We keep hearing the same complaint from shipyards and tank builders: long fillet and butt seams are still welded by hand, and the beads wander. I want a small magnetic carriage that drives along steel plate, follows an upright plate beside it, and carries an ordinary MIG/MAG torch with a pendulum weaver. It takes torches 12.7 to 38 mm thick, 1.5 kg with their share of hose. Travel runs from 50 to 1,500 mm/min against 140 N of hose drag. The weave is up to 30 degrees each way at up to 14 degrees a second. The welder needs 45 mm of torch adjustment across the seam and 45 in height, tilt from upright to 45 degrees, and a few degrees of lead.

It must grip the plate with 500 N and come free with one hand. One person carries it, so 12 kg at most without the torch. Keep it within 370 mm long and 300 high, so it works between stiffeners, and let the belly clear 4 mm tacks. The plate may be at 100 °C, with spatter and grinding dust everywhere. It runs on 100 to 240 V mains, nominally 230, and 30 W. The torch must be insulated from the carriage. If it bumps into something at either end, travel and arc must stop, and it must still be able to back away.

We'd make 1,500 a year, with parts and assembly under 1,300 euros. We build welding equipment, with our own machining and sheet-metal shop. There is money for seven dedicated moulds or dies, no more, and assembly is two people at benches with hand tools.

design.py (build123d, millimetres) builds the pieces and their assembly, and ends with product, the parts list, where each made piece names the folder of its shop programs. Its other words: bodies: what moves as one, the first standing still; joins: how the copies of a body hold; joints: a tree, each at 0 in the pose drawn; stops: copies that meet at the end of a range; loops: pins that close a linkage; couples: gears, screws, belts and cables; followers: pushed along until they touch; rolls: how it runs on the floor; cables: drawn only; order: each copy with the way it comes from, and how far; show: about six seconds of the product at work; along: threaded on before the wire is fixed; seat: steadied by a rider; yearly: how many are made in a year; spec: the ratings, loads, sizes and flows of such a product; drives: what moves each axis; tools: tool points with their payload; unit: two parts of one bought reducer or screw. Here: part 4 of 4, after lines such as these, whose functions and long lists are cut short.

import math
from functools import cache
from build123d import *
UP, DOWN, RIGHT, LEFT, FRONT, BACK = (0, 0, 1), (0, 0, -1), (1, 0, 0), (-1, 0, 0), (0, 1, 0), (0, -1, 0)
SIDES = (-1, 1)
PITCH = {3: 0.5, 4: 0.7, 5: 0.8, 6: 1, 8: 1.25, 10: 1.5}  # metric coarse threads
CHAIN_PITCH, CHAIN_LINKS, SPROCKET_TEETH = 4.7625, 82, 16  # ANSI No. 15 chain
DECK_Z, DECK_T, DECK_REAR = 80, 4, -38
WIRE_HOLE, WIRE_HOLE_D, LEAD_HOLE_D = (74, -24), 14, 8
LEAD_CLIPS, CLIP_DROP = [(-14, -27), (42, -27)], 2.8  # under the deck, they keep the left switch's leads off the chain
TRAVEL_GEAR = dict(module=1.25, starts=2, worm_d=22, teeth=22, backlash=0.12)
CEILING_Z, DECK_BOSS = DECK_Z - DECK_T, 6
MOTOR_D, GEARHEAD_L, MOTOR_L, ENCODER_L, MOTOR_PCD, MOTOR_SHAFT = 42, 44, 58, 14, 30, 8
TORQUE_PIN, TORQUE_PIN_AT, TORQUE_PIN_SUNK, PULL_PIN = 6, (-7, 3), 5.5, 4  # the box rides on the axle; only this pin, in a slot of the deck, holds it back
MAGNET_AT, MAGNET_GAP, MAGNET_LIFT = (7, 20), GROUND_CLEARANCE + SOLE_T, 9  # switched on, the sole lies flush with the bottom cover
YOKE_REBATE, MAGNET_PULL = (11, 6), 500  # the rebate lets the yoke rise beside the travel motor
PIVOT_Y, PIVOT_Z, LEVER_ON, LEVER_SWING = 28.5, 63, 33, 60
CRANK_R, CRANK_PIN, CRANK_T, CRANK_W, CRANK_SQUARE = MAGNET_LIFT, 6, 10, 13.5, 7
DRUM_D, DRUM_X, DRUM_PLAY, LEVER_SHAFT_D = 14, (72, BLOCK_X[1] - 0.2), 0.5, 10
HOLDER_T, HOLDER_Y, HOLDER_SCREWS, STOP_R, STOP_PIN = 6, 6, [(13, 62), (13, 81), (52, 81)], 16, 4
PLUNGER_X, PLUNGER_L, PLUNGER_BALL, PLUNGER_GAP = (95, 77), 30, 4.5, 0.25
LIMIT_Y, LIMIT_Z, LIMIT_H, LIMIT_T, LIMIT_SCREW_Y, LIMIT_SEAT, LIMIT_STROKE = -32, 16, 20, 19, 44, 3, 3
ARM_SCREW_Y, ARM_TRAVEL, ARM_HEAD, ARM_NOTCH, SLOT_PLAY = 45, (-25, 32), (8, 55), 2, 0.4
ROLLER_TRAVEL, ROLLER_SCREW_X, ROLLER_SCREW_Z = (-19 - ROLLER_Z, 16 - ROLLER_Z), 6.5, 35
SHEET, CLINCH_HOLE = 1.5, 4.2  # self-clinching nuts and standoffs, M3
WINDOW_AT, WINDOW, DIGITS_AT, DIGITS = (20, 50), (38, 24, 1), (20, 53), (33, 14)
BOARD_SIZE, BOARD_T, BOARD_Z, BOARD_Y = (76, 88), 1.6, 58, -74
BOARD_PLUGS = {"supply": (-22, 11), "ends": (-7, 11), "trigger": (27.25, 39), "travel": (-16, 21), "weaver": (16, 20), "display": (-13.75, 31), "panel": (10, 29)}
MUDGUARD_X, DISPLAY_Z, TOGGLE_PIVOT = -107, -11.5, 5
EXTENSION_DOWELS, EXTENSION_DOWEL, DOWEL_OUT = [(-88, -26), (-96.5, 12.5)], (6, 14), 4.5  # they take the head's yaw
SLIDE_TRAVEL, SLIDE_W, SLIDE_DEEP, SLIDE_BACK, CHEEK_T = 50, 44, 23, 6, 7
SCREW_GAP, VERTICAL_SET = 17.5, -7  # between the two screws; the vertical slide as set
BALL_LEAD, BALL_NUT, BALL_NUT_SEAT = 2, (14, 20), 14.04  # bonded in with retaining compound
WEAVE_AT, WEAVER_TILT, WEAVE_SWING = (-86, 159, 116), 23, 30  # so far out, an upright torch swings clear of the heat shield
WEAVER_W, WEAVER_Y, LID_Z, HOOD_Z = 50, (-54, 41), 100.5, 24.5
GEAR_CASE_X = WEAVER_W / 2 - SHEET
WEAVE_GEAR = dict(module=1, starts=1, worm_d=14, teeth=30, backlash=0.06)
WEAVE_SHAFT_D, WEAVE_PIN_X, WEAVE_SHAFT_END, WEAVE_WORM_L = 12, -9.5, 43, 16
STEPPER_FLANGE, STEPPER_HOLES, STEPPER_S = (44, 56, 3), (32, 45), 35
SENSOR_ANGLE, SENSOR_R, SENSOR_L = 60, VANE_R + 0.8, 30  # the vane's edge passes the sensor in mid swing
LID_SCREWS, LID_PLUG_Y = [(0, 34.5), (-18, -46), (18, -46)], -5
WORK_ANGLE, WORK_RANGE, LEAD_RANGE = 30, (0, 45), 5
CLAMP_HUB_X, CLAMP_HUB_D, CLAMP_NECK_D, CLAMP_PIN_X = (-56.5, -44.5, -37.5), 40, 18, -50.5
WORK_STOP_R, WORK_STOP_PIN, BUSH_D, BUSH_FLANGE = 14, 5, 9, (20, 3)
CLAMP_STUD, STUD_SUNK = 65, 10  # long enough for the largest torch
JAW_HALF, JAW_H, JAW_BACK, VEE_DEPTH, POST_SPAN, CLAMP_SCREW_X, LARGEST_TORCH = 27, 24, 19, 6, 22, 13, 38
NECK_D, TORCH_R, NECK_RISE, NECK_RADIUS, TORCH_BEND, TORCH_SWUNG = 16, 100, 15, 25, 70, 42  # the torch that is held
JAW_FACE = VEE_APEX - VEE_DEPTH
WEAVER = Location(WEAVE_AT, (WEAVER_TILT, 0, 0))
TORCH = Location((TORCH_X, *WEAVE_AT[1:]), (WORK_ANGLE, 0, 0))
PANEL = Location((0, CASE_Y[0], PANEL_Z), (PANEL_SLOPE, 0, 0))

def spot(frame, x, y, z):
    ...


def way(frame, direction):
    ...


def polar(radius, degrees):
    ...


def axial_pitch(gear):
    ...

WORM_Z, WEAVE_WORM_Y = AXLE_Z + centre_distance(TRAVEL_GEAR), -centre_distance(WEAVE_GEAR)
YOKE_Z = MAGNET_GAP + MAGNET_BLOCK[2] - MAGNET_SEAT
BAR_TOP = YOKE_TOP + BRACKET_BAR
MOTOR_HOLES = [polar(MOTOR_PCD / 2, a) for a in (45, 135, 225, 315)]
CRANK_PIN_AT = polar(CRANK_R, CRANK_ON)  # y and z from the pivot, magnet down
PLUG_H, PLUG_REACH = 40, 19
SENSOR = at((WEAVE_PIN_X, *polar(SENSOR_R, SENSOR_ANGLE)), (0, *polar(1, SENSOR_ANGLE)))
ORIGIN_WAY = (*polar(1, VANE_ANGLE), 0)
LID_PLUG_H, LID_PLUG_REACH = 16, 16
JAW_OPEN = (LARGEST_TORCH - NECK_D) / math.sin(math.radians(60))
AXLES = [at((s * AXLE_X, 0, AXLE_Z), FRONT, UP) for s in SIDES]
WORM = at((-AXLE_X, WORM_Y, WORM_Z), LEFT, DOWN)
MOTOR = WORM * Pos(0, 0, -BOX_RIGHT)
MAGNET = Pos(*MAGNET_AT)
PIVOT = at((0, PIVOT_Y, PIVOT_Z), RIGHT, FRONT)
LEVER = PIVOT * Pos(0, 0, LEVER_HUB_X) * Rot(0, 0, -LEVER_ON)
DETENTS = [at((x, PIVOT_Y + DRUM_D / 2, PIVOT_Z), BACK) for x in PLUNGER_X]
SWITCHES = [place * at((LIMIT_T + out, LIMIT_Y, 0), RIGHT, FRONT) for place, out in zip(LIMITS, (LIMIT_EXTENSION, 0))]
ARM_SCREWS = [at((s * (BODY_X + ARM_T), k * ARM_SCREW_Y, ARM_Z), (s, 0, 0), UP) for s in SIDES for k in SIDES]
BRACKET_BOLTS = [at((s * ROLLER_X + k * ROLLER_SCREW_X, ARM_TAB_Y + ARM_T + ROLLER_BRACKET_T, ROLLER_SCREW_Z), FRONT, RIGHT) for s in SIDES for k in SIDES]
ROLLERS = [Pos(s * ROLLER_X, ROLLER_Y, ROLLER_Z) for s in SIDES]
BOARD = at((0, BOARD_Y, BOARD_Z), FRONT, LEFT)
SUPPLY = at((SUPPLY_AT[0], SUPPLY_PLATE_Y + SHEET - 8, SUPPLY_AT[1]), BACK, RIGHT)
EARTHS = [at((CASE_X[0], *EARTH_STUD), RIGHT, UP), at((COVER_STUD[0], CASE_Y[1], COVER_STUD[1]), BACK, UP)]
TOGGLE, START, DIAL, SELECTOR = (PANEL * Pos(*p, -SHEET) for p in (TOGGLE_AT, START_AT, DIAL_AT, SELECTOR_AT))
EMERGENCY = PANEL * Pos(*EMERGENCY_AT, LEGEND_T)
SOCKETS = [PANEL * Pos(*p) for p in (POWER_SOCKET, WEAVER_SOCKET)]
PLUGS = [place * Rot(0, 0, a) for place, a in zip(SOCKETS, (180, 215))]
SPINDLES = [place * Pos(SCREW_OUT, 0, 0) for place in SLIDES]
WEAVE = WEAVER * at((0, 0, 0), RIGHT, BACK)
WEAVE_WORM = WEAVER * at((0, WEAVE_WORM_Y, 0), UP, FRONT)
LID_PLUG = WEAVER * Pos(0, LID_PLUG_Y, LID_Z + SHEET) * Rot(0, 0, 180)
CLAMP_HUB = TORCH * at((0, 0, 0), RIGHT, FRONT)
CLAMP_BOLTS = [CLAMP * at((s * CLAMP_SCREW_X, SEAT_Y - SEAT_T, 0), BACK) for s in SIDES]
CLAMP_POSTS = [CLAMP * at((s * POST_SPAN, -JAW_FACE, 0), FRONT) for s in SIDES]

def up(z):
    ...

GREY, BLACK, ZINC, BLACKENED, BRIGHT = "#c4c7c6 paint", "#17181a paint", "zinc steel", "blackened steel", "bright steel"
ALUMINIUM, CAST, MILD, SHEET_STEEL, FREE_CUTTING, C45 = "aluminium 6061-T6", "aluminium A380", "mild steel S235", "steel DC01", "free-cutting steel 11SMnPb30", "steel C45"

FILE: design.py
MADE = {
    "Body": (CAST, GREY), "Front cover": (CAST, GREY), "Bottom cover": ("stainless steel 304", "stainless steel"), "Heat shield": ("copper", "copper"),
    "Cover spacer": (FREE_CUTTING, ZINC), "Axle": (C45, BRIGHT), "Retaining plate": (MILD, ZINC), "Wheel spacer": (FREE_CUTTING, ZINC),
    "Wheel hub": (FREE_CUTTING, ZINC), "Tyre": ("rubber FKM", "black rubber"), "Sprocket": (C45, BLACKENED),
    "Worm box": (ALUMINIUM, "aluminium"), "Side cover": (ALUMINIUM, "aluminium"), "Under cover": ("galvanised steel DX51D", ZINC),
    "Travel worm": ("case-hardening steel 16MnCr5", BRIGHT), "Travel worm wheel": ("phosphor bronze", "bronze"), "Bearing spacer": (ALUMINIUM, "aluminium"),
    "Magnet yoke": (MILD, ZINC), "Magnet bracket": (MILD, ZINC), "Holding block": (ALUMINIUM, GREY), "Shaft holder": (ALUMINIUM, GREY),
    "Magnet sole": ("stainless steel 304", "stainless steel"), "Guide sleeve": (C45, BLACKENED), "Crank": (MILD, ZINC), "Switch extension": (FREE_CUTTING, ZINC),
    "Lever shaft": (C45, BLACKENED), "Lever hub": (MILD, ZINC), "Hand lever": (MILD, GREY),
    "Handle foot": ("aluminium 6063-T6", GREY), "Handle upright": (ALUMINIUM, GREY), "Grip": (ALUMINIUM, GREY), "Limit holder": (ALUMINIUM, GREY),
    "Left guide arm": (MILD, BLACKENED), "Right guide arm": (MILD, BLACKENED), "Roller bracket": (MILD, BLACKENED),
    "Guide roller": ("brass C360", "brass"), "Roller pin": (FREE_CUTTING, ZINC),
    "Control base": (SHEET_STEEL, GREY), "Mudguard": (SHEET_STEEL, GREY), "Control cover": (SHEET_STEEL, GREY), "Supply plate": ("galvanised steel DX51D", ZINC),
    "Control floor": (SHEET_STEEL, GREY), "Legend plate": ("aluminium 5052-H32", BLACK), "Window": ("acrylic", "#8c0f14 plastic"), "Main board": ("FR4", "green plastic"),
    "Extension plate": (MILD, GREY), "Slide bracket": ("aluminium 6063-T6", GREY), "Slide base": (ALUMINIUM, GREY), "Slide end plate": (ALUMINIUM, GREY),
    "Guide rod": ("hardened shaft steel", BRIGHT), "Centre nut": ("brass C360", "nickel"), "Slide knob": (CAST, "aluminium"), "Spatter cover": (SHEET_STEEL, GREY),
    "Weaver plate": (MILD, BLACK), "Gear case": (ALUMINIUM, GREY), "Bearing cap": (ALUMINIUM, "aluminium"), "Weave shaft": (C45, BRIGHT),
    "Weave wheel": ("phosphor bronze", "bronze"), "Weave worm": ("case-hardening steel 16MnCr5", BRIGHT), "Origin vane": (MILD, ZINC),
    "Weaver back": (SHEET_STEEL, GREY), "Weaver hood": (SHEET_STEEL, GREY), "Weaver side": (SHEET_STEEL, GREY), "Weaver lid": (SHEET_STEEL, BLACK),
    "Clamp hub": (FREE_CUTTING, ZINC), "Clamp seat": (MILD, ZINC), "Insulating plate": ("phenolic laminate", "#4a2f1c plastic"),
    "Insulating bush": ("phenolic laminate", "#4a2f1c plastic"), "Clamp block": (ALUMINIUM, "aluminium"), "Clamp jaw": (ALUMINIUM, "aluminium"),
}
STANDARD = {
    "ISO10642 M3x8": ["Bottom screw"], "ISO10642 M3x12": ["Side cover screw"], "ISO10642 M4x8": ["Lever screw"], "ISO10642 M3x10": ["Retainer screw"],
    "ISO10642 M4x14": ["Holder screw"], "ISO10642 M5x10": ["Cross base screw", "Weaver plate screw"], "ISO10642 M5x18": ["Extension screw"],
    "ISO7380 M3x6": ["Under cover screw"], "ISO7380 M6x20": ["Shield screw", "Lead angle screw"],
    "ISO4762 M3x8": ["Bearing cap screw"], "ISO4762 M3x12": ["Bed screw"], "ISO4762 M3x45": ["Motor screw"], "ISO4762 M4x8": ["Case screw"],
    "ISO4762 M4x10": ["Limit holder screw", "End plate screw", "Rod screw", "Weave motor screw"], "ISO4762 M4x12": ["Small weaver screw"],
    "ISO4762 M5x12": ["Block screw", "Arm screw", "Bracket screw"],
    "ISO4762 M5x14": ["Foot screw", "Under screw", "Large weaver screw"], "ISO4762 M5x25": ["Yoke screw"],
    "ISO4762 M6x25": ["Handle screw"], "ISO4017 M6x12": ["Work angle screw"], f"ROD M5x{CLAMP_STUD}": ["Clamp stud"],
    "ISO4032 M10": ["Wheel nut"], "ISO4032 M3": ["Earth nut"], "ISO4035 M8": ["Plunger nut"], "DIN1587 M8": ["Cap nut"],
    "ISO7089 M5": ["Arm washer", "Bracket washer"], "ISO7089 M8": ["Roller washer"], "DIN137 M8": ["Wave washer"],
    "CLINCH M3": ["Rear nut", "Front nut", "Legend nut", "Cover nut", "Supply plate nut", "Lid nut", "Seam nut"],
    "STANDOFF M3x8": ["Supply standoff", "Board standoff"], "STUD M3x10": ["Earth stud"],
    "BEARING 6200": ["Axle bearing inner", "Axle bearing outer"], "BEARING 698": ["Worm bearing inner", "Worm bearing outer"],
    "BEARING 6801": ["Weave bearing inner", "Weave bearing outer"], "BEARING 686": ["Tip bearing inner", "Tip bearing outer"],
    "BEARING 626": ["Neck bearing inner", "Neck bearing outer"],
}
PAN_SCREWS = ["Rear screw", "Front screw", "Supply plate screw", "Supply screw", "Board screw", "Legend screw", "Display screw", "Socket screw",
              "Back screw", "Hood screw", "Lid screw", "Sole screw"]


def bought(name, material, finish, grams, *threads, **more):
    return {"bought": name, "material": material, "finish": finish, "grams": grams, **({"threads": list(threads)} if threads else {}), **more}


def thread(male, d, pitch, start, end, x=0, y=0):
    return {"male": male, "d": d, "pitch": pitch, "from": [x, y, start], "to": [x, y, end]}


def spring_pin(d, length):
    return bought(f"slotted spring pin ISO 8752 {d} x {length}, heavy duty", "spring steel", BLACKENED, round(d * d * length / 250, 1))


def dowel(d, length):
    return bought(f"hardened dowel pin {d} m6 x {length}, steel, ISO 8734", "hardened steel, 60 HRC", "ground steel", round(d * d * length / 162, 1))


def bush(bore, length, flange):
    return bought(f"flanged composite bush {bore} x {bore + 2} x {length}, flange {flange}", "steel", "#8a7a5c paint", round(bore * length / 22, 1))


def lock_washer(size, bore, outer, t):
    return bought(f"spring lock washer M{size}, DIN 127 B, {bore} x {outer} x {t}", "spring steel", ZINC, round((outer ** 2 - bore ** 2) * t / 165, 1))


def panel_nut(d, pitch, across):
    return bought(f"thin panel nut M{d}x{pitch}, hexagon {across}, 2 thick, brass", "brass", "nickel", 1, thread(False, d, pitch, 0, 2))


def pillar_entry(length):
    return bought(f"hexagon standoff M3 x {length:g}, female-female, 5.5 across flats, brass", "brass", "nickel", round(length / 6, 1), thread(False, 3, 0.5, 0, length))


TRAVEL_MOTOR = "planetary gear motor 42 mm, 24 V DC 23 W, 49:1, 114 rpm, two-channel encoder"
WEAVE_MOTOR = "geared stepper motor 35 mm, 24 V 1.2 A, 1.8 deg, planetary 10.6:1"
BALL_SCREW = "ball screw and nut 8 x 2, thread 78 long, 1.3 kN"
PLUNGER = f"ball plunger M8 x {PLUNGER_L}, hexagon 4, steel, strong spring, 36 to 60 N"
END_SWITCH, ARC_SWITCH, START_SWITCH = "plunger limit switch M12, normally closed, 24 V 1 A", "toggle switch M12, on-off-on, SPDT, 24 V 1 A", "push button M12, momentary, 24 V 1 A"
EMERGENCY_SWITCH = "emergency stop button 16 mm, red head 27, latching, turn to release, normally closed, 24 V 2 A, 19.5 deep"
SELECTOR_SWITCH, ENCODER = "rotary switch, 12 positions, 1 pole, M10 bush, with resistor ladder", "rotary encoder 12 mm, 24 detents, M7 bush, solder tags, 5 V"
CONNECTORS = {"Mains": "6 poles, 250 V 5 A", "Loop": "10 poles, 24 V 2 A"}  # neither plug enters the other socket
TORCH_NAME = "MIG/MAG welding torch, 350 A"
UNITS = {
    "Wheel key": bought("parallel key DIN6885 A 3 x 3 x 8, steel C45", "steel", BRIGHT, 0.5),
    **{name: bought("parallel key DIN6885 A 2 x 2 x 16, steel C45", "steel", BRIGHT, 0.5) for name in ("Worm key", "Weave worm key")},
    "Wheel washer": lock_washer(10, 10.2, 18.1, 2.2), "Roller lock washer": lock_washer(8, 8.1, 14.8, 2), "Earth washer": lock_washer(3, 3.1, 6.2, 0.8),
    "Work angle washer": lock_washer(6, 6.1, 11.8, 1.6), "Lid washer": bought("large or penny washer ISO7093 M3, 9 x 0.8, zinc steel", "steel", ZINC, 0.3),
    "Bracket nut": bought("square nut M5, DIN 557, 8 x 4", "steel", BLACKENED, 1.3, thread(False, 5, 0.8, 0, 4)),
    "Gib screw": bought("set screw with brass tip M4 x 6, socket 2, with locking patch", "steel", BLACKENED, 0.4, thread(True, 4, 0.7, 0, -6)),
    "Crank pin": dowel(CRANK_PIN, 2 * CRANK_T), "Lever stop pin": dowel(STOP_PIN, 12), "Work stop pin": dowel(WORK_STOP_PIN, 20), "Torque pin": dowel(TORQUE_PIN, 10),
    "Worm wheel pin": bought("hardened pull dowel pin 4 m6 x 20 with inner thread M2.5, DIN 7979 D", "hardened steel, 60 HRC", "ground steel", 1.7),
    "Guide screw": bought("hex flange bolt M5 x 40, class 8.8, zinc plated, DIN 6921", "steel, class 8.8", ZINC, 8.5, thread(True, 5, 0.8, -24, -40)),
    "Extension dowel": dowel(*EXTENSION_DOWEL), "Worm shim": bought("shim ring 13 x 19 x 1, steel, DIN 988", "steel", BRIGHT, 1.2),
    "Crank bush": bought("wrapped composite bush 10 x 12 x 8", "steel", "#8a7a5c paint", 2.1),
    "Support ring": bought("support ring SS 10 x 16 x 1.2, DIN 988, 45 HRC", "spring steel", BRIGHT, 1.2),
    "Lead angle washer": bought("large or penny washer ISO7093 M6, 18 x 1.6, zinc steel", "steel", ZINC, 2.8),
    "Sprocket pin": spring_pin(2.5, 18), "Lever hub pin": spring_pin(2.5, 24), "Knob pin": spring_pin(3, 16),
    "Origin pin": spring_pin(3, 24), "Clamp hub pin": spring_pin(3, 36),
    "Box bush": bush(12, 7, 20), "Lever bush": bush(10, 7, 18), "Roller bush": bush(10, 7, 18), "Screw bush": bush(8, 7.5, 15),
    "Thrust washer": bought("shim ring 10 x 16 x 1, steel, DIN 988", "steel", BRIGHT, 1),
    "Circlip": bought("shaft circlip DIN 471 8 x 0.8, groove 7.6 x 0.9", "spring steel", BLACKENED, 0.235, flexible=True),
    "Chain": bought(f"bush chain No. 15, pitch 4.7625, {CHAIN_LINKS} links", "steel", BLACKENED, 30),
    "Travel motor": bought(TRAVEL_MOTOR, "steel", "#2b2c2e paint", 620, *[thread(False, 3, 0.5, 0, -8, x, y) for x, y in MOTOR_HOLES]),
    "Travel motor shaft": bought(TRAVEL_MOTOR, "steel", BRIGHT, 20),
    "Weave motor": bought(WEAVE_MOTOR, "steel", "#2b2c2e paint", 330), "Weave motor shaft": bought(WEAVE_MOTOR, "steel", BRIGHT, 12),
    "Origin sensor": bought("inductive sensor M5 x 0.5, range 1.5 mm, 24 V, PNP", "brass", "nickel", 4, thread(True, 5, 0.5, 0, SENSOR_L)),
    "Magnet": bought("neodymium block magnet 50 x 30 x 8, N42SH", "neodymium", "nickel", 90),
    **{name: bought(PLUNGER, "steel", BLACKENED, 9, thread(True, 8, 1.25, 0, -PLUNGER_L)) for name in ("Drum plunger", "Post plunger")},
    **{name: bought(PLUNGER, "steel", BRIGHT, 0.4) for name in ("Drum plunger ball", "Post plunger ball")},
    "Limit switch": bought(END_SWITCH, "brass", "nickel", 22, thread(True, 12, 1, -13, 0)), "Limit button": bought(END_SWITCH, "steel", BRIGHT, 6),
    "Eye bolt": bought("eye bolt M6 x 13 with a 22 mm eye, 40 kg, zinc-plated", "steel", ZINC, 22, thread(True, 6, 1, 0, -13)),
    "Power supply": bought("open frame power supply 100-240 V to 24 V, 1.25 A, 30 W, with fuse", "FR4", "#2f6b3c plastic", 90),
    "Grommet": bought("rubber grommet for a 14 hole in a 5.5 wall, bore 8", "rubber NBR", "black rubber", 1.3),
    "Lead bush": bought("rubber cable bush for an 8 hole, bore 6, 5 long", "rubber NBR", "black rubber", 0.15),
    "Case plug": bought("silicone blanking plug for a 10 hole, 2.5 long", "silicone", "black rubber", 0.25),
    "Lead clip": bought("self-adhesive cable clip 12 x 9, for a bundle of 3, nylon", "PA6", "white plastic", 0.3),
    "Earth terminal": bought("ring terminal M3, bare, 1 mm2", "copper", "tin", 0.6),
    "Display": bought("LED display module, 4 digits and 5 lamps, red, 5 V 80 mA, serial", "FR4", "#e0202a plastic", 14),
    "Display pillar": pillar_entry(10), "Hood tie": pillar_entry(2 * GEAR_CASE_X),
    "Arc switch": bought(ARC_SWITCH, "PA6", "black plastic", 18, thread(True, 12, 0.75, 0, 9)), "Arc switch lever": bought(ARC_SWITCH, "brass", "nickel", 3),
    "Start switch": bought(START_SWITCH, "PA6", "black plastic", 8, thread(True, 12, 0.75, 0, 9)), "Start button": bought(START_SWITCH, "PA6", "black plastic", 1),
    "Emergency stop": bought(EMERGENCY_SWITCH, "PA6", "#f2c200 plastic", 14, thread(True, 16, 1, 0, -10)), "Emergency button": bought(EMERGENCY_SWITCH, "PA6", "#c8141c plastic", 6),
    "Switch washer": bought("bezel washer 12.2 x 21 x 1", "aluminium", "aluminium", 0.6),
    "Dustproof nut": bought("dustproof panel nut M12x0.75", "brass", "#1c1d20 paint", 4, thread(False, 12, 0.75, 0, 4.5)),
    "Selector switch": bought(SELECTOR_SWITCH, "PA6", "black plastic", 12, thread(True, 10, 0.75, 0, 7)), "Selector shaft": bought(SELECTOR_SWITCH, "brass", "nickel", 4),
    "Data encoder": bought(ENCODER, "zinc", "grey steel", 4, thread(True, 7, 0.75, 0, 7)), "Data encoder shaft": bought(ENCODER, "aluminium", "aluminium", 1.5),
    "Selector nut": panel_nut(10, 0.75, 12), "Encoder nut": panel_nut(7, 0.75, 10), "Emergency nut": panel_nut(16, 1, 19), "Weaver plug nut": panel_nut(16, 1.5, 19),
    "Control knob": bought("push-on control knob 21 mm, for a 6 mm shaft with a flat", "ABS", "black plastic", 4),
    **{f"{use} socket": bought(f"circular panel socket, shell 20, keyed, {kind}", "zinc", "nickel", 28, thread(True, 22, 1, 6, 14)) for use, kind in CONNECTORS.items()},
    **{f"{use} plug": bought(f"circular elbow plug, shell 20, keyed, {kind}, with cable clamp", "zinc", "nickel", 60, thread(False, 22, 1, 6, 14)) for use, kind in CONNECTORS.items()},
    "Weaver plug": bought("elbow plug with its panel socket M16x1.5, 10 poles, 24 V 2 A, nylon", "PA6", "black plastic", 12, thread(True, 16, 1.5, 0, -7)),
    "Ball screw": bought(BALL_SCREW, "bearing steel", BRIGHT, 42), "Ball nut": bought(BALL_SCREW, "bearing steel", "grey steel", 15),
    "Clamp nut": bought("serrated flange nut M5, class 8, zinc plated, DIN 6923", "steel, class 8", ZINC, 2.1, thread(False, 5, 0.8, 0, 5)),
    "Torch neck": bought(TORCH_NAME, "copper", "#b9a79a paint", 250, prop=True), "Torch handle": bought(TORCH_NAME, "PA6-GF30", "#1d1e24 plastic", 350, prop=True),
}


def copies(names):
    """'Pin' is Pin-1, 'Pin-2' that copy and 'Pin-1:3' the first three; commas part them."""
    found = []
    for name in names.split(", "):
        piece, _, numbers = name.partition("-")
        first, _, last = (numbers or "1").partition(":")
        found += [name] if name.startswith("@") else [f"{piece}-{n}" for n in range(int(first), int(last or first) + 1)]
    return found


def joined(how, first, second):
    firsts, seconds = copies(first), copies(second)
    return [[a, seconds[k * len(seconds) // len(firsts)], how] for k, a in enumerate(firsts)]


def put(names, start=None, travel=40, **more):
    return {"put": copies(names), **({"from": list(start), "travel": travel} if start else {}), **more}


def group(name, *steps):
    return {"group": name, "steps": list(steps)}


def joint(name, kind, on, moves, place, axis=UP, **more):
    return {"name": name, "type": kind, "on": on, "moves": moves, "at": list(place.position), "axis": list(way(place, axis)), **more}


def cable(d, finish, *points, body="carriage"):
    return {"d": d, "finish": finish, "through": [[p[0], list(p[1]), *map(list, p[2:])] if isinstance(p[0], str) else [body, list(p)] for p in points]}


def leads(count, d, apart, *points, tags=4):
    """Wires side by side; they part to the tags at their start and to the plug's poles at their end."""
    wires = [cable(d, f"{colour} plastic", *points) for colour in ("black", "red", "white", "yellow")[:count]]
    offsets = [Vector(apart) * tags, *[Vector(apart) * d] * (len(points) - 2), Vector(RIGHT) * 2.5]
    for k, wire in enumerate(wires):
        for point, offset in zip(wire["through"], offsets):
            point[1] = list(Vector(point[1]) + offset * (k - (count - 1) / 2))
    return wires


OUT_OF_PANEL, INTO_PANEL = way(PANEL, UP), way(PANEL, DOWN)
WEAVER_UP, WEAVER_FRONT, WEAVER_BACK = (way(WEAVER, v) for v in (UP, FRONT, BACK))
CLAMP_FRONT, CLAMP_BACK = way(TORCH, FRONT), way(TORCH, BACK)
KNOB_TURN, NUT_TURN = 360 / BALL_LEAD, 360 / PITCH[5]  # degrees a millimetre
STUD_FREE = CLAMP_STUD - STUD_SUNK - JAW_FACE - JAW_BACK + 1
CROSS_RANGE, VERTICAL_RANGE = [-SLIDE_TRAVEL / 2, SLIDE_TRAVEL / 2], [-SLIDE_TRAVEL / 2 - VERTICAL_SET, SLIDE_TRAVEL / 2 - VERTICAL_SET]
FILLET = {"work angle": WORK_RANGE[1] - WORK_ANGLE}
HANDS = ((1, "left", "Left"), (2, "right", "Right"))


def axle_copies(n):
    ends = f"{2 * n - 1}:{2 * n}"
    return f"Axle-{n}, Sprocket-{n}, Sprocket pin-{n}, " + ", ".join(
        f"{piece}-{ends}" for piece in ("Support ring", "Axle bearing inner", "Wheel spacer", "Wheel key", "Wheel hub", "Tyre", "Wheel washer", "Wheel nut"))


def spindle_copies(n):
    return copies(f"Ball screw-{n}, Circlip-{n}, Slide knob-{n}, Knob pin-{n}")


def slide_steps(n, knob_end, far_end, side):
    pair = f"{2 * n - 1}:{2 * n}"
    return [put(f"Slide base-{n}", far_end, 100), put(f"Screw bush-{2 * n - 1}", far_end, 15), put(f"Guide rod-{pair}", knob_end, 110),
            put(f"Slide end plate-{n}", knob_end), put(f"Screw bush-{2 * n}", knob_end), put(f"End plate screw-{pair}, Bed screw-{pair}", knob_end, 15),
            put(f"Circlip-{n}", far_end, 10), put(f"Wave washer-{n}", knob_end), put(f"Slide knob-{n}", knob_end), put(f"Knob pin-{n}", side, 20)]


def guide_steps(n, hand, name):
    pair = f"{2 * n - 1}:{2 * n}"
    return group(f"{hand} guide", put(f"{name} guide arm"), put(f"Roller bracket-{n}", FRONT), put(f"Bracket washer-{pair}", FRONT, 10), put(f"Bracket screw-{pair}", FRONT, 15),
                 put(f"Bracket nut-{pair}", BACK, 10), put(f"@{hand} roller", DOWN), put(f"Roller washer-{n}", UP, 15), put(f"Roller lock washer-{n}", UP, 15), put(f"Cap nut-{n}", UP, 15))


def on_board(name, along=0):
    x, y = BOARD_PLUGS[name]
    return "carriage", spot(BOARD, x + along, y, BOARD_T + 7), BACK


def under(place, depth, x=0, y=0):
    return "carriage", spot(place, x, y, -depth), INTO_PANEL


def mains_pole(degrees):
    return under(SOCKETS[0], 13, *polar(5, degrees))


def through_deck(x, y):
    return [("carriage", (WIRE_HOLE[0] + x, WIRE_HOLE[1] + y, z), UP) for z in (CEILING_Z - 2, DECK_Z + 3.5)]


def in_head(x, y, z):
    return "head", spot(WEAVER, x, y, z)


RUBBER, LEAD, EARTH = "black rubber", "grey plastic", "#8fb52a plastic"
CABLES = [
    cable(9, RUBBER, ("head", spot(LID_PLUG, LID_PLUG_REACH, 0, LID_PLUG_H), LEFT), ("head", (-129, 92, 231)), ("head", (-149, 50, 232)), ("head", (-152, 5, 226)), (-147, -32, 222), (-118, -58, 212), (-86, -65, 200),
          (-58, -58, 186), ("carriage", spot(PLUGS[1], PLUG_REACH, 0, PLUG_H), way(PLUGS[1], LEFT))),
    cable(9, RUBBER, ("carriage", spot(PLUGS[0], PLUG_REACH, 0, PLUG_H), LEFT), (-82, -71, 178), (-166, -88, 180), (-260, -107, 160)),
    # The mains socket's tags are sleeved, simplified; an earth pole stands on each side between the mains and the trigger.
    # What runs from the cover to the base has a loop, so that the cover lifts off with all plugs in; the base's earth lead is the last to go taut.
    *[cable(1.8, colour, mains_pole(a), (-15, y - 3 + s, 114), (4, y - 14, 108), (38, y - 14, 108), (50, y - 14, 98), (50, y - 14, 72), (58, y - 14, 63), (66, y - 14, 72), (68, y - 14, 86),
            (76, y - 14, 94), (84, y - 14, 86), (85, y - 14, 72), (93, y - 14, 64), (101, y - 14, 72), (99, y - 12, 84 + 2 * s), ("carriage", spot(SUPPLY, 33, 3 * s, BOARD_T + 8), FRONT))
      for s, a, y, colour in ((-1, 0, -63, "brown plastic"), (1, 60, -61, "blue plastic"))],
    cable(2, EARTH, mains_pole(120), (-29, -52, 112), (-32, -42, 104), (-22, -34, 94), (10, -32, 91), (44, -32, 91), (54, -32, 99), (44, -32, 107), (10, -33, 107), (-16, -37, 110), (-33, -46, 116),
          (-39, -53, 113), ("carriage", spot(EARTHS[0], 13, 0, SHEET + 2), DOWN)),
    cable(2, EARTH, mains_pole(300), (-19, -64, 115), (-12, -54, 116), (-10, -40, 119), (-11, -24, 123), ("carriage", spot(EARTHS[1], 13, 0, SHEET + 2), DOWN)),
    *[cable(1.8, LEAD, mains_pole(a), (x, -62 + k, 112), (x, -55, 104), (x, -57, 98), on_board("trigger", -BOARD_PLUGS["trigger"][0] - x)) for k, a, x in ((2, 180, -27.25), (0, 240, -24.75))],
    *leads(2, 1.5, UP, ("carriage", spot(SUPPLY, -34, 0, BOARD_T + 8), BACK), (27, -65, 89), (22, -64, 85), (23, -53, 72), (15, -46, 57), (-6, -45, 53), (-24, -46, 53), (-29, -51, 55), (-23, -56, 57),
           (6, -55, 60), (19, -56, 66), on_board("supply")),
    cable(4, RUBBER, ("carriage", spot(MOTOR, 0, 0, -GEARHEAD_L - MOTOR_L - ENCODER_L), RIGHT), (71, -15, 57), *through_deck(0, 1.7), (64, -21, 96), (30, -20, 99), (5, -20, 100), (-9, -26, 100), (-11, -37, 97),
          (-2, -45, 91), (10, -50, 83), on_board("travel")),
    *leads(2, 1.2, FRONT, ("carriage", spot(SWITCHES[1], 0, 0, -18.5), LEFT), (100, -32, 16.8), (96, -31, 24), (95, -29, 38), (81, -26, 62), *through_deck(1.5, -1.8),
           (69, -29, 89), (56, -37, 87), (10, -37, 86), (-22, -37, 86), (-33, -45, 82), (-28, -51, 72), (-6, -52, 71), (3, -56, 69), on_board("ends", 2.5)),
    *leads(2, 1.2, FRONT, ("carriage", spot(SWITCHES[0], 0, 0, -18.5), RIGHT), (-130, -32, 16), (-112, -32, 16), (-101, -32.3, 16.5), (-95, -32.6, 23), (-95, -32.6, 39), (-87, -32.6, 47), (-70, -32.6, 48),
           (-54, -32.6, 49), (-38, -32, 60), *[("carriage", (x, y, CEILING_Z - CLIP_DROP), RIGHT) for x, y in [(x + s * 6, y) for x, y in LEAD_CLIPS for s in SIDES]], (60, -26, 68), (69, -26, 68),
           *through_deck(-1.5, -1.8), (67, -28, 86.5), (54, -33, 84), (10, -34, 83.5), (-22, -35, 83.5), (-30, -38, 85), (-36, -46, 80), (-30, -49, 67), (-6, -49, 66), (7, -54, 66), on_board("ends", -2.5)),
    cable(3, LEAD, under(PANEL, BOARD_T - DISPLAY_Z, *WINDOW_AT), (20, -35, 116), (18, -45, 101), (15, -54, 91), on_board("display")),
    *leads(3, 1.2, FRONT, under(TOGGLE, 19), (6, -63, 108), (-6, -56, 103), (-12, -55, 93), on_board("panel", 2.5)),
    *leads(2, 1.2, FRONT, under(START, 16), (29, -64, 116), (26, -58, 111), (10, -54, 101), (-3, -55, 91), on_board("panel", -3.75)),
    *leads(2, 1.2, FRONT, under(EMERGENCY, 22), (55, -64, 110), (42, -67, 108), (22, -66, 104), (10, -61, 96), (6, -57, 91), on_board("panel", -16.25)),
    cable(2, LEAD, under(DIAL, 11), (76, -50, 120), (50, -48, 121), (24, -47, 119.5), (10, -49, 104), (2, -51, 94), (0, -58, 89), on_board("panel", -10)),
    cable(2, LEAD, under(SELECTOR, 18), (74, -26, 112), (40, -24, 113), (4, -29, 116), (-10, -44, 107), (-19, -53, 93), on_board("panel", 10)),
    cable(4, LEAD, under(SOCKETS[1], 13), (-23, -30, 110), (-22, -41, 97), (-18, -50, 83), on_board("weaver")),
    *leads(4, 1.4, RIGHT, (*in_head(0, LID_PLUG_Y - 1.5, LID_Z - 2.5), way(WEAVER, DOWN)), in_head(0, 4, 89), in_head(0, 6, 78), (*in_head(0, WEAVE_WORM_Y + STEPPER_S / 2, 68), WEAVER_BACK), tags=2.5),
    cable(2, LEAD, (*in_head(-2, LID_PLUG_Y + 2.5, LID_Z - 2.5), way(WEAVER, DOWN)), in_head(-6, 5, 88), in_head(WEAVE_PIN_X, 24, 66),
          ("head", spot(WEAVER * SENSOR, 0, 0, SENSOR_L), way(WEAVER * SENSOR, DOWN))),
]

ORDER = [
    group("gear motor", put("Travel motor, Travel motor shaft"), put("Bearing spacer", LEFT, 50), put("Worm bearing inner, Worm bearing outer", LEFT, 50), put("Worm key", DOWN, 10)),
    group("side cover", put("Side cover"), put("Box bush-2", BACK, 15)),
    group("worm drive", put("Worm box"), put("Box bush", FRONT, 50), put("Worm bearing inner-2, Worm bearing outer-2", RIGHT, 50), put("Travel worm", FRONT),
          put("@gear motor", RIGHT, 50), put("Motor screw-1:4", LEFT, 55), put("@side cover", FRONT, 20), put("Side cover screw-1:3", FRONT, 20), put("Travel worm wheel", DOWN),
          put("Torque pin", UP, 10)),
    group("magnet", put("Magnet yoke"), put("Magnet-1:3", DOWN, 20), put("Magnet sole", DOWN, 20), put("Sole screw-1:2", LEFT, 10), put("Sole screw-3:4", RIGHT, 10),
          put("Magnet bracket", UP, 20), put("Yoke screw-1:2", UP, 30), put("Guide sleeve-1:2", UP, 30)),
    put("Body"), put("Extension dowel-1:2", UP, 15), put("Lead clip-1:2", DOWN, 75), put("Crank bush", RIGHT, 85), put("Holding block", UP), put("Block screw-1:4", DOWN, 65), put("@worm drive", DOWN, 80),
    put("Sprocket-1:2", DOWN), put("Axle-1:2", FRONT, 160), put("Sprocket pin-1:2, Worm wheel pin", DOWN), put("Chain", in_place="wound"),  # laid round and closed with a joining link
    *[put(names, FRONT if n % 2 == 0 else BACK) for n in (1, 2, 3, 4) for names in (f"Support ring-{n}", f"Axle bearing inner-{n}, Axle bearing outer-{n}")],
    put("Retaining plate-1:2", BACK), put("Retainer screw-1:4", BACK, 15), put("Retaining plate-3:4", FRONT), put("Retainer screw-5:8", FRONT, 15),
    put("Wheel spacer-1, Wheel spacer-3", BACK), put("Wheel spacer-2, Wheel spacer-4", FRONT), put("Wheel key-1:4", UP, 10),
    *[group(f"wheel {n}", put(f"Wheel hub-{n}"), put(f"Tyre-{n}", in_place="poured")) for n in (1, 2, 3, 4)],  # pressed and vulcanised on the hub
    *[put(name + str(n), FRONT if n % 2 == 0 else BACK) for n in (1, 2, 3, 4) for name in ("@wheel ", "Wheel washer-", "Wheel nut-")],
    group("crank", put("Crank"), put("Crank pin", LEFT, 15)), put("@crank", DOWN, 75), put("Lever shaft", RIGHT, 100),
    put("Shaft holder", RIGHT, 20), put("Lever bush", RIGHT, 20), put("Holder screw-1:3", RIGHT, 20),
    put("Lever hub", RIGHT, 20), put("Lever stop pin", RIGHT, 15), put("Lever hub pin", way(LEVER, FRONT), 35), put("Hand lever", RIGHT, 15), put("Lever screw-1:2", RIGHT, 15),
    put("Drum plunger, Drum plunger ball", FRONT, 30), put("Post plunger, Post plunger ball", FRONT, 30), put("Plunger nut-1:2", FRONT, 20),
    *[step for n, side in ((1, LEFT), (2, RIGHT)) for step in
      (put(f"Lead bush-{n}", side, 10), put(f"Limit holder-{n}", side, 20), put(f"Limit holder screw-{2 * n - 1}:{2 * n}", side, 30))],
    put("Switch extension", LEFT, 20), put("Limit switch, Limit button", LEFT, 25), put("Limit switch-2, Limit button-2", RIGHT, 25),
    put("@magnet", path=[[-CRANK_T - 0.1, 0, 0], [0, 0, -70]]), put("Guide screw-1:2", DOWN, 55),  # it slides onto the crank's pin
    put("Under cover", DOWN, 20), put("Under cover screw-1:2", DOWN, 15), put("Bottom cover", DOWN, 20), put("Bottom screw-1:8", DOWN, 15),
    put("Cover spacer-1:2", FRONT, 20), put("Front cover", FRONT), put("Cover spacer-3:4", FRONT), put("Heat shield", FRONT), put("Shield screw-1:2", FRONT, 50),
    group("supply", put("Supply plate"), put("Supply plate nut-1:2", UP, 5), put("Supply standoff-1:4", FRONT, 12), put("Power supply", BACK), put("Supply screw-1:4", BACK, 30)),
    group("control base", put("Control base"), put("Control floor", FRONT, 50), put("Mudguard", LEFT, 20), put("Rear nut-1:4", FRONT, 5), put("Front nut", BACK, 5), put("Legend nut-1:2", INTO_PANEL, 5),
          put("Earth stud", LEFT, 15), put("Earth terminal", RIGHT, 15), put("Earth washer", RIGHT, 15),
          put("Earth nut", RIGHT, 15), put("@supply", BACK, 50), put("Supply plate screw-1:2", DOWN, 10)),
    put("@control base", UP, 80), put("Grommet", UP, 10), put("Case screw-1:3", UP, 100),
    group("legend", put("Legend plate"), put("Window", INTO_PANEL, 10)),
    group("display", put("Display pillar-1:2"), put("Display", INTO_PANEL, 15), put("Display screw-1:2", INTO_PANEL, 10)),
    group("control cover", put("Control cover"), put("Board standoff-1:4", BACK, 12), put("Cover nut-1:6", INTO_PANEL, 5), put("Cover nut-7:10", INTO_PANEL, 5),
          put("Earth stud-2", FRONT, 15), put("Earth terminal-2", BACK, 15), put("Earth washer-2", BACK, 15), put("Earth nut-2", BACK, 15), put("@legend", OUT_OF_PANEL, 10), put("Legend screw-3:4", OUT_OF_PANEL, 10),
          put("@display", INTO_PANEL, 20), put("Legend screw-5:6", OUT_OF_PANEL, 10),
          put("Arc switch, Arc switch lever", INTO_PANEL, 30), put("Start switch, Start button", INTO_PANEL, 20), put("Switch washer-1:2", OUT_OF_PANEL, 30), put("Dustproof nut-1:2", OUT_OF_PANEL, 30),
          put("Selector switch, Selector shaft", INTO_PANEL, 25), put("Data encoder, Data encoder shaft", INTO_PANEL, 25), put("Selector nut, Encoder nut", OUT_OF_PANEL, 25),
          put("Control knob-1:2", OUT_OF_PANEL, 25), put("Emergency stop, Emergency button", OUT_OF_PANEL, 30), put("Emergency nut", INTO_PANEL, 25),
          put("Mains socket, Loop socket", OUT_OF_PANEL, 20), put("Socket screw-1:8", OUT_OF_PANEL, 20),
          put("Main board", FRONT, 20), put("Board screw-1:4", FRONT, 10)),
    put("@control cover", UP, 135), put("Rear screw-1:4", BACK, 10), put("Front screw", FRONT, 10), put("Legend screw-1:2", OUT_OF_PANEL, 10),
    group("handle", put("Handle foot"), put("Handle upright", UP, 20), put("Grip", BACK, 20)), put("@handle", UP), put("Handle screw-1:2", UP, 30),

    group("weave motor", put("Weave motor, Weave motor shaft"), put("Worm shim", way(WEAVER, DOWN), 50), put("Neck bearing inner, Neck bearing outer", way(WEAVER, DOWN), 50),
          put("Weave worm key", WEAVER_FRONT, 10)),
    group("weave shaft", put("Weave shaft"), put("Weave wheel", LEFT, 30), put("Origin vane", LEFT, 20), put("Origin pin", way(WEAVE, ORIGIN_WAY), 30),
          put("Weave bearing inner, Weave bearing outer", LEFT, 10), put("Weave bearing inner-2, Weave bearing outer-2", RIGHT, 30)),  # pressed on by their inner rings; the outer ones slide into case and cap
    group("lid", put("Weaver lid"), put("Weaver plug", WEAVER_UP, 15), put("Weaver plug nut", way(WEAVER, DOWN), 10)),
    group("back", put("Weaver back"), put("Lid nut-2:3", way(WEAVER, DOWN), 5), put("Seam nut", RIGHT, 5), put("Seam nut-2", LEFT, 5)),
    group("hood", put("Weaver hood"), put("Lid nut", way(WEAVER, DOWN), 5)),
    group("weaver", put("Gear case"), put("Tip bearing inner, Tip bearing outer", WEAVER_UP, 55),
          put("@weave shaft", RIGHT, 50), put("Bearing cap", RIGHT, 30), put("Bearing cap screw-1:4", RIGHT, 12),
          put("Weave worm", WEAVER_UP, 45, lead=axial_pitch(WEAVE_GEAR), at=list(WEAVE_WORM.position)),  # it is screwed into the throat
          put("@weave motor", WEAVER_UP, 55), put("Weave motor screw-1:4", WEAVER_UP, 15), put("Case plug", way(WEAVER, DOWN), 10), put("Origin sensor", way(WEAVER * SENSOR, UP), 30),
          put("@back", WEAVER_BACK, 20), put("Back screw-1:2", WEAVER_BACK, 10), put("@hood", WEAVER_FRONT, 100), put("Hood screw-6:8", RIGHT, 10),
          put("Hood tie", LEFT, 50), put("Hood screw-5", RIGHT, 10), put("Weaver side", LEFT, 10), put("Hood screw-1:4", LEFT, 10),
          put("@lid", WEAVER_UP, 15), put("Lid washer", WEAVER_UP, 5), put("Lid screw-1:3", WEAVER_UP, 10),
          put("Clamp hub", RIGHT, 15), put("Clamp hub pin", WEAVER_FRONT), put("Work stop pin", RIGHT, 15), put("Clamp seat", RIGHT, 15), put("Work angle washer", RIGHT, 15),
          put("Work angle screw", RIGHT, 15), put("Insulating plate", way(TORCH, DOWN)), put("Clamp block", way(TORCH, DOWN)),
          put("Insulating bush-1:2", CLAMP_BACK, 10), put("Lead angle washer-1:2", CLAMP_BACK, 10), put("Lead angle screw-1:2", CLAMP_BACK, 25),
          put("Clamp stud-1:2", CLAMP_FRONT, 15), put("Weaver plate", LEFT, 20), put("Small weaver screw-1:2, Large weaver screw-1:2", LEFT, 20)),
    group("slides", put("Centre nut"), put("Ball screw, Ball nut", BACK, 70), put("Ball screw-2, Ball nut-2", UP, 85),
          *slide_steps(1, BACK, FRONT, RIGHT), *slide_steps(2, UP, DOWN, LEFT), put("Gib screw", DOWN, 10), put("Gib screw-2", BACK, 10),
          put("Slide bracket", RIGHT, 30), put("Cross base screw-1:4", RIGHT, 15), put("Spatter cover", FRONT, 15), put("Rod screw-1:2", FRONT, 15), put("Rod screw-3:4", DOWN, 15),
          put("Extension plate", DOWN, 10), put("Foot screw", UP, 16), put("Under screw-1:2", DOWN, 20)),
    put("@slides", UP, 30), put("Extension screw-1:2", UP, 25), put("@weaver", FRONT, 70), put("Weaver plate screw-1:4", LEFT, 15),
    *[group(f"{hand} roller", put(f"Roller pin-{n}"), put(f"Guide roller-{n}", UP), put(f"Roller bush-{n}", UP), put(f"Thrust washer-{n}", UP)) for n, hand, _ in HANDS],
    *[guide_steps(*hand) for hand in HANDS],
    put("@left guide", LEFT), put("Arm washer-1:2", LEFT, 10), put("Arm screw-1:2", LEFT, 15), put("@right guide", RIGHT, 45), put("Arm washer-3", RIGHT, 10), put("Arm screw-3, Eye bolt", RIGHT, 20),
    put("Torch neck, Torch handle", CLAMP_FRONT, 75), put("Clamp jaw", CLAMP_FRONT, 60), put("Clamp nut-1:2", CLAMP_FRONT, 45),
    put("Mains plug, Loop plug", OUT_OF_PANEL, 20),
]

product = {
    "name": "Magnetic welding carriage with pendulum weaver",
    "yearly": 1500,
    "pieces": {**{name: {"folder": name.lower().replace(" ", "_"), "material": material, "finish": finish} for name, (material, finish) in MADE.items()},
               **{name: {"bought": size} for size, names in STANDARD.items() for name in names},
               **{name: {"bought": "ISO7045 M3x6", "finish": ZINC} for name in PAN_SCREWS}, **UNITS},
    "bodies": {
        "carriage": ["Body-1"],
        "drive axle": copies(axle_copies(1) + ", Travel worm wheel, Worm wheel pin"),
        "second axle": copies(axle_copies(2)),
        "travel worm": copies("Travel worm, Worm key, Travel motor shaft, Worm bearing inner-1:2"),
        "lever": copies("Lever shaft, Crank, Crank pin, Lever hub, Lever stop pin, Lever hub pin, Hand lever, Lever screw-1:2"),
        "magnet": copies("Magnet bracket, Magnet yoke, Magnet-1:3, Magnet sole, Sole screw-1:4, Yoke screw-1:2"),
        "drum ball": ["Drum plunger ball-1"], "post ball": ["Post plunger ball-1"],
        **{f"{hand} {part}": copies(names) for n, hand, name in HANDS for part, names in (
            ("button", f"Limit button-{n}"),
            ("arm", f"{name} guide arm"),
            ("bracket", f"Roller bracket-{n}, Roller pin-{n}, Thrust washer-{n}, Roller washer-{n}, Roller lock washer-{n}, Cap nut-{n}, "
                        + ", ".join(f"Bracket {piece}-{2 * n - 1}:{2 * n}" for piece in ("screw", "washer", "nut"))),
            ("roller", f"Guide roller-{n}, Roller bush-{n}"))},
        "arc lever": ["Arc switch lever-1"], "start button": ["Start button-1"], "emergency button": ["Emergency button-1"],
        "selector": copies("Selector shaft, Control knob"), "dial": copies("Data encoder shaft, Control knob-2"),
        "cross screw": spindle_copies(1),
        "saddle": copies("Centre nut, Ball nut-1:2, Gib screw-1:2"),
        "head": copies("Slide base-2, Slide end plate-2, Guide rod-3:4, End plate screw-3:4, Bed screw-3:4, Rod screw-3:4, Screw bush-3:4, Wave washer-2, Weaver plate, "
                       "Weaver plate screw-1:4, Small weaver screw-1:2, Large weaver screw-1:2, Gear case, Bearing cap, Bearing cap screw-1:4, Weave bearing outer-1:2, "
                       "Tip bearing outer, Case plug, Neck bearing outer, Worm shim, Weave motor, Weave motor screw-1:4, Origin sensor, Weaver back, Back screw-1:2, Weaver hood, Weaver side, Hood tie, Hood screw-1:8, "
                       "Weaver lid, Lid washer, Lid screw-1:3, Lid nut-1:3, Seam nut-1:2, Weaver plug, Weaver plug nut"),
        "vertical screw": spindle_copies(2),
        "weave worm": copies("Weave worm, Weave worm key, Weave motor shaft, Tip bearing inner, Neck bearing inner"),
        "weave shaft": copies("Weave shaft, Weave wheel, Origin vane, Origin pin, Weave bearing inner-1:2, Clamp hub, Clamp hub pin, Work stop pin, Work angle washer, Work angle screw"),
        "seat": ["Clamp seat-1"],
        "clamp": copies("Clamp block, Insulating plate, Insulating bush-1:2, Lead angle washer-1:2, Lead angle screw-1:2, Clamp stud-1:2, Torch neck, Torch handle"),
        "jaw": ["Clamp jaw-1"], **{f"{hand} clamp nut": [f"Clamp nut-{n}"] for n, hand, _ in HANDS},
    },
    # Screws that are neither a setting nor on a cover go in with medium thread lock, which isn't listed
    "joins": [
        *joined("overmould", "Tyre-1:4", "Wheel hub-1:4"),
        *joined("weld", "Handle foot, Grip", "Handle upright"), *joined("weld", "Mudguard, Control floor", "Control base"),
        *joined("glue", "Magnet-1:3", "Magnet yoke"), *joined("glue", "Window", "Legend plate"), *joined("glue", "Lead clip-1:2", "Body"),
        *joined("glue", "Ball nut-1:2", "Centre nut"),
        *joined("glue", "Clamp stud-1:2", "Clamp block"),  # strong thread lock
        *joined("glue", "Origin sensor", "Gear case"),  # weak thread lock: it can be set again
        *joined("press", "Axle bearing inner-1:4", "Axle-1:2"), *joined("press", "Weave bearing inner-1:2", "Weave shaft"),
        *joined("press", "Worm bearing outer-1:2", "Worm box"),  # a transition fit
        *joined("press", "Worm bearing inner-1:2", "Travel motor shaft"), *joined("press", "Tip bearing inner, Neck bearing inner", "Weave motor shaft"),  # push fits
        *joined("press", "Sprocket pin-1:2", "Axle-1:2"), *joined("press", "Worm wheel pin", "Axle"), *joined("press", "Knob pin-1:2", "Ball screw-1:2"),
        *joined("press", "Origin pin, Clamp hub pin", "Weave shaft"), *joined("press", "Extension dowel-1:2", "Body"),
        *joined("press", "Crank pin", "Crank"), *joined("press", "Torque pin", "Worm box"), *joined("press", "Crank bush", "Body"),
        *joined("press", "Lever hub pin", "Lever shaft"), *joined("press", "Lever stop pin", "Lever hub"), *joined("press", "Work stop pin", "Clamp hub"),
        *joined("press", "Box bush-1:2", "Worm box, Side cover"), *joined("press", "Lever bush", "Shaft holder"), *joined("press", "Roller bush-1:2", "Guide roller-1:2"),
        *joined("press", "Screw bush-1:4", "Slide base, Slide end plate, Slide base-2, Slide end plate-2"), *joined("press", "Lead bush-1:2", "Body"),
        *joined("press", "Case plug", "Gear case"),
        *joined("press", "Control knob-1:2", "Selector shaft, Data encoder shaft"),  # pushed onto the flats
        *[join for parts, sheet in (  # the sheet flows into their undercuts: clinched
            ("Supply standoff-1:4, Supply plate nut-1:2", "Supply plate"), ("Rear nut-1:4, Front nut, Legend nut-1:2, Earth stud", "Control base"),
            ("Board standoff-1:4, Cover nut-1:10, Earth stud-2", "Control cover"), ("Lid nut", "Weaver hood"), ("Lid nut-2:3, Seam nut-1:2", "Weaver back"))
          for join in joined("press", parts, sheet)],
    ],
    "joints": [
        joint("travel", "hinge", "carriage", "drive axle", AXLES[0]),
        joint("second axle", "hinge", "carriage", "second axle", AXLES[1]),
        joint("travel worm", "hinge", "carriage", "travel worm", WORM),
        joint("magnet lever", "hinge", "carriage", "lever", PIVOT * up(DRUM_X[0]), DOWN, range=[0, LEVER_SWING], holds_by=["Drum plunger ball-1", "Lever shaft-1"]),
        joint("magnet", "slide", "carriage", "magnet", MAGNET * up(BAR_TOP), range=[0, MAGNET_LIFT]),
        joint("drum ball", "slide", "carriage", "drum ball", DETENTS[0], DOWN, range=[0, 1.5]),
        joint("post ball", "slide", "carriage", "post ball", DETENTS[1], DOWN, range=[0, 1.5]),
        *[entry for n, hand, name in HANDS for entry in (
            joint(f"{hand} end switch", "slide", "carriage", f"{hand} button", SWITCHES[n - 1], DOWN, range=[0, LIMIT_STROKE]),
            joint(f"{hand} guide arm", "slide", "carriage", f"{hand} arm", Pos(ARM_SCREWS[2 * n - 2].position), FRONT, range=list(ARM_TRAVEL),
                  holds_by=[f"Arm washer-{2 * n - 1}", f"{name} guide arm-1"]),
            joint(f"{hand} roller height", "slide", f"{hand} arm", f"{hand} bracket", Pos(BRACKET_BOLTS[2 * n - 2].position), range=list(ROLLER_TRAVEL), lifted=True,
                  holds_by=[f"Bracket nut-{2 * n - 1}", f"{name} guide arm-1"]),
            joint(f"{hand} roller", "hinge", f"{hand} bracket", f"{hand} roller", ROLLERS[n - 1]))],
        joint("arc switch", "hinge", "carriage", "arc lever", TOGGLE * up(TOGGLE_PIVOT), RIGHT, range=[-15, 15], holds_by=["Arc switch-1", "Arc switch lever-1"]),
        joint("start button", "slide", "carriage", "start button", START, DOWN, range=[0, 2]),
        joint("emergency button", "slide", "carriage", "emergency button", EMERGENCY, DOWN, range=[0, 3]),
        joint("selector", "hinge", "carriage", "selector", SELECTOR, holds_by=["Selector switch-1", "Selector shaft-1"]),
        joint("data dial", "hinge", "carriage", "dial", DIAL, holds_by=["Data encoder-1", "Data encoder shaft-1"]),
        joint("cross knob", "hinge", "carriage", "cross screw", SPINDLES[0], range=[v * KNOB_TURN for v in CROSS_RANGE], holds_by=["Wave washer-1", "Slide knob-1"]),
        joint("cross slide", "slide", "carriage", "saddle", SPINDLES[0], DOWN, range=CROSS_RANGE),
        # An upright torch meets the plate 2 above the bottom of the vertical slide; one at 45 degrees has the whole stroke
        # For a fillet the torch is pushed up to 30 out through the jaws, which leaves 5 of the stroke below the root and 45 above it
        joint("vertical slide", "slide", "saddle", "head", SPINDLES[1], range=VERTICAL_RANGE, after=FILLET, holds_by=["Gib screw-2", "Guide rod-3"]),
        joint("vertical knob", "hinge", "head", "vertical screw", SPINDLES[1], range=[v * KNOB_TURN for v in VERTICAL_RANGE], after=FILLET, holds_by=["Wave washer-2", "Slide knob-2"]),
        joint("weave", "hinge", "head", "weave shaft", WEAVE, range=[-WEAVE_SWING, WEAVE_SWING]),
        joint("weave worm", "hinge", "head", "weave worm", WEAVE_WORM),
        joint("work angle", "hinge", "weave shaft", "seat", CLAMP_HUB * up(CLAMP_HUB_X[2]), range=[v - WORK_ANGLE for v in WORK_RANGE], holds_by=["Work angle screw-1", "Clamp seat-1"]),
        joint("lead angle", "hinge", "seat", "clamp", CLAMP_BOLTS[0], range=[-LEAD_RANGE, LEAD_RANGE], holds_by=["Insulating bush-2", "Clamp seat-1"]),
        *[joint(f"{hand} clamp nut", "screw", "clamp", f"{hand} clamp nut", CLAMP_POSTS[n - 1], pitch=PITCH[5], range=[0, STUD_FREE * NUT_TURN], comes_out=True)
          for n, hand, _ in HANDS],
        # The nuts clamp the jaw on the torch, and the hand holds it only while they are loose. It closes 3.8 further, onto a torch of 12.7
        joint("jaw", "slide", "clamp", "jaw", CLAMP_POSTS[0], range=[0, JAW_OPEN], after={f"{hand} clamp nut": JAW_OPEN * NUT_TURN for _, hand, _ in HANDS},
              comes_out=True, holds_by="hand"),
    ],
    "stops": [
        *[{"joint": "magnet lever", "at": a, "between": ["Lever stop pin-1", "Shaft holder-1"]} for a in (0, LEVER_SWING)],
        {"joint": "magnet", "at": 0, "between": ["Guide screw-1", "Magnet bracket-1"]},
        *[{"joint": "work angle", "at": a - WORK_ANGLE, "between": ["Work stop pin-1", "Clamp seat-1"]} for a in WORK_RANGE],
        *[{"joint": "lead angle", "at": s * LEAD_RANGE, "between": ["Insulating bush-2", "Clamp seat-1"]} for s in SIDES],
        *[{"joint": "cross slide", "at": v, "between": ["Centre nut-1", end]} for v, end in zip(CROSS_RANGE, ("Slide end plate-1", "Slide base-1"))],
        *[{"joint": "vertical slide", "at": v, "between": ["Centre nut-1", end]} for v, end in zip(VERTICAL_RANGE, ("Slide end plate-2", "Slide base-2"))],
    ],
    "loops": [{"type": "slot", "between": ["magnet", "lever"], "at": list(spot(PIVOT, *CRANK_PIN_AT, MAGNET_AT[0])), "axis": list(RIGHT), "along": list(FRONT)}],
    "couples": [
        {"follows": "travel worm", "drive": "travel", "ratio": TRAVEL_GEAR["teeth"] / TRAVEL_GEAR["starts"], "between": ["Travel worm-1", "Travel worm wheel-1"], "starts": 2},
        {"follows": "second axle", "drive": "travel", "between": ["Sprocket-2", "Sprocket-1"], "belt": "Chain-1"},
        {"follows": "weave worm", "drive": "weave", "ratio": WEAVE_GEAR["teeth"] / WEAVE_GEAR["starts"], "between": ["Weave worm-1", "Weave wheel-1"]},
        {"follows": "cross slide", "drive": "cross knob", "ratio": 1 / KNOB_TURN, "between": ["Ball nut-1", "Ball screw-1"], "unit": True},
        {"follows": "vertical slide", "drive": "vertical knob", "ratio": 1 / KNOB_TURN, "between": ["Ball nut-2", "Ball screw-2"], "unit": True},
    ],
    "followers": [{"joint": "drum ball", "between": ["Drum plunger ball-1", "Lever shaft-1"], "toward": -1},
                  {"joint": "post ball", "between": ["Post plunger ball-1", "Lever shaft-1"], "toward": -1}],
    "rolls": {"along": list(RIGHT), "wheels": [["travel", "Tyre-1"], ["travel", "Tyre-2"], ["second axle", "Tyre-3"], ["second axle", "Tyre-4"]], "driven_by": "travel"},
    "drives": [{"joint": "travel", "by": ["Travel motor-1", "Travel motor shaft-1"], "rated": 3.9, "peak": 6.5, "speed": 57},
               {"joint": "weave", "by": ["Weave motor-1", "Weave motor shaft-1"], "rated": 2, "peak": 4, "speed": 14}],
    "tools": [{"on": "Clamp block-1", "at": list(spot(TORCH, 0, 0, -TORCH_R)), "payload_kg": 1.5}],
    # Rails: 100-240 V mains (rear socket, 0.5 A, fused in the supply); 24 V 1.25 A from the supply to J1; 5 V 0.5 A from the board's regulator.
    # Stop: the bridges and the torch relay get their 24 V through Q3, which the latch U6 holds on. The start/stop button clears that latch
    # without the controller, which can set it again only with a fresh pulse.
    # The emergency stop opens the 24 V ahead of Q3 and U6. The latch wakes cleared, so turning the button free starts nothing.
    # Ends: for as long as an end switch or its lead is open, U7 and U8 block the travel toward that end and the torch relay, without the controller.
    # The crystal Y1 times the travel speed, the weave and its dwells.
    # Travel motor (24 V, chopped at 1 A): H-bridge U3 and J2, whose cable also carries the encoder (5 V). End switches, normally closed: J3, two leads each.
    # Weave stepper (24 V, chopped at 1.2 A a phase, four leads): H-bridges U4 and U5, J6, the front socket and the loop cable, which also feeds the origin sensor (24 V).
    # The supply gives a bridge's current times its duty: 0.6 A to the travel at its limit and 750 mm/min, above which nothing is woven, 0.3 A to the weaver, 0.05 A to the rest.
    # Display (5 V): J4. Arc switch (three leads), start/stop button, emergency stop, selector and data dial: J5.
    # No two of the board's plugs have the same number of poles, so no lead fits another's place.
    # Torch trigger: relay K1, fuse F2, J7 and two cores of the mains cable. There is no brake and no fan. The base and the cover each have their own earth stud and lead.
    "cables": CABLES,
    "order": ORDER,
    "show": [
        {"move": {"magnet lever": LEVER_SWING, "vertical knob": 15 * KNOB_TURN}, "seconds": 0.7},
        {"move": {"magnet lever": 0, "vertical knob": 2 * KNOB_TURN, "cross knob": 12 * KNOB_TURN}, "seconds": 1},
        *[{"move": {"travel": 40 * k, "weave": 8 * (-1) ** k}, "seconds": 0.6, "steady": True} for k in range(1, 7)],
        {"move": {"weave": 0, "vertical knob": 0, "cross knob": 0}, "seconds": 0.7},
    ],
    "spec": {"grams": 10930, "volts": 230, "watts": 30,  # 8.9 kg of carriage and 2 kg of weaver; the torch is only held
             "loads": [{"on": "Magnet yoke-1", "newtons": MAGNET_PULL, "way": list(DOWN), "at": [*MAGNET_AT, YOKE_Z]}]},
}
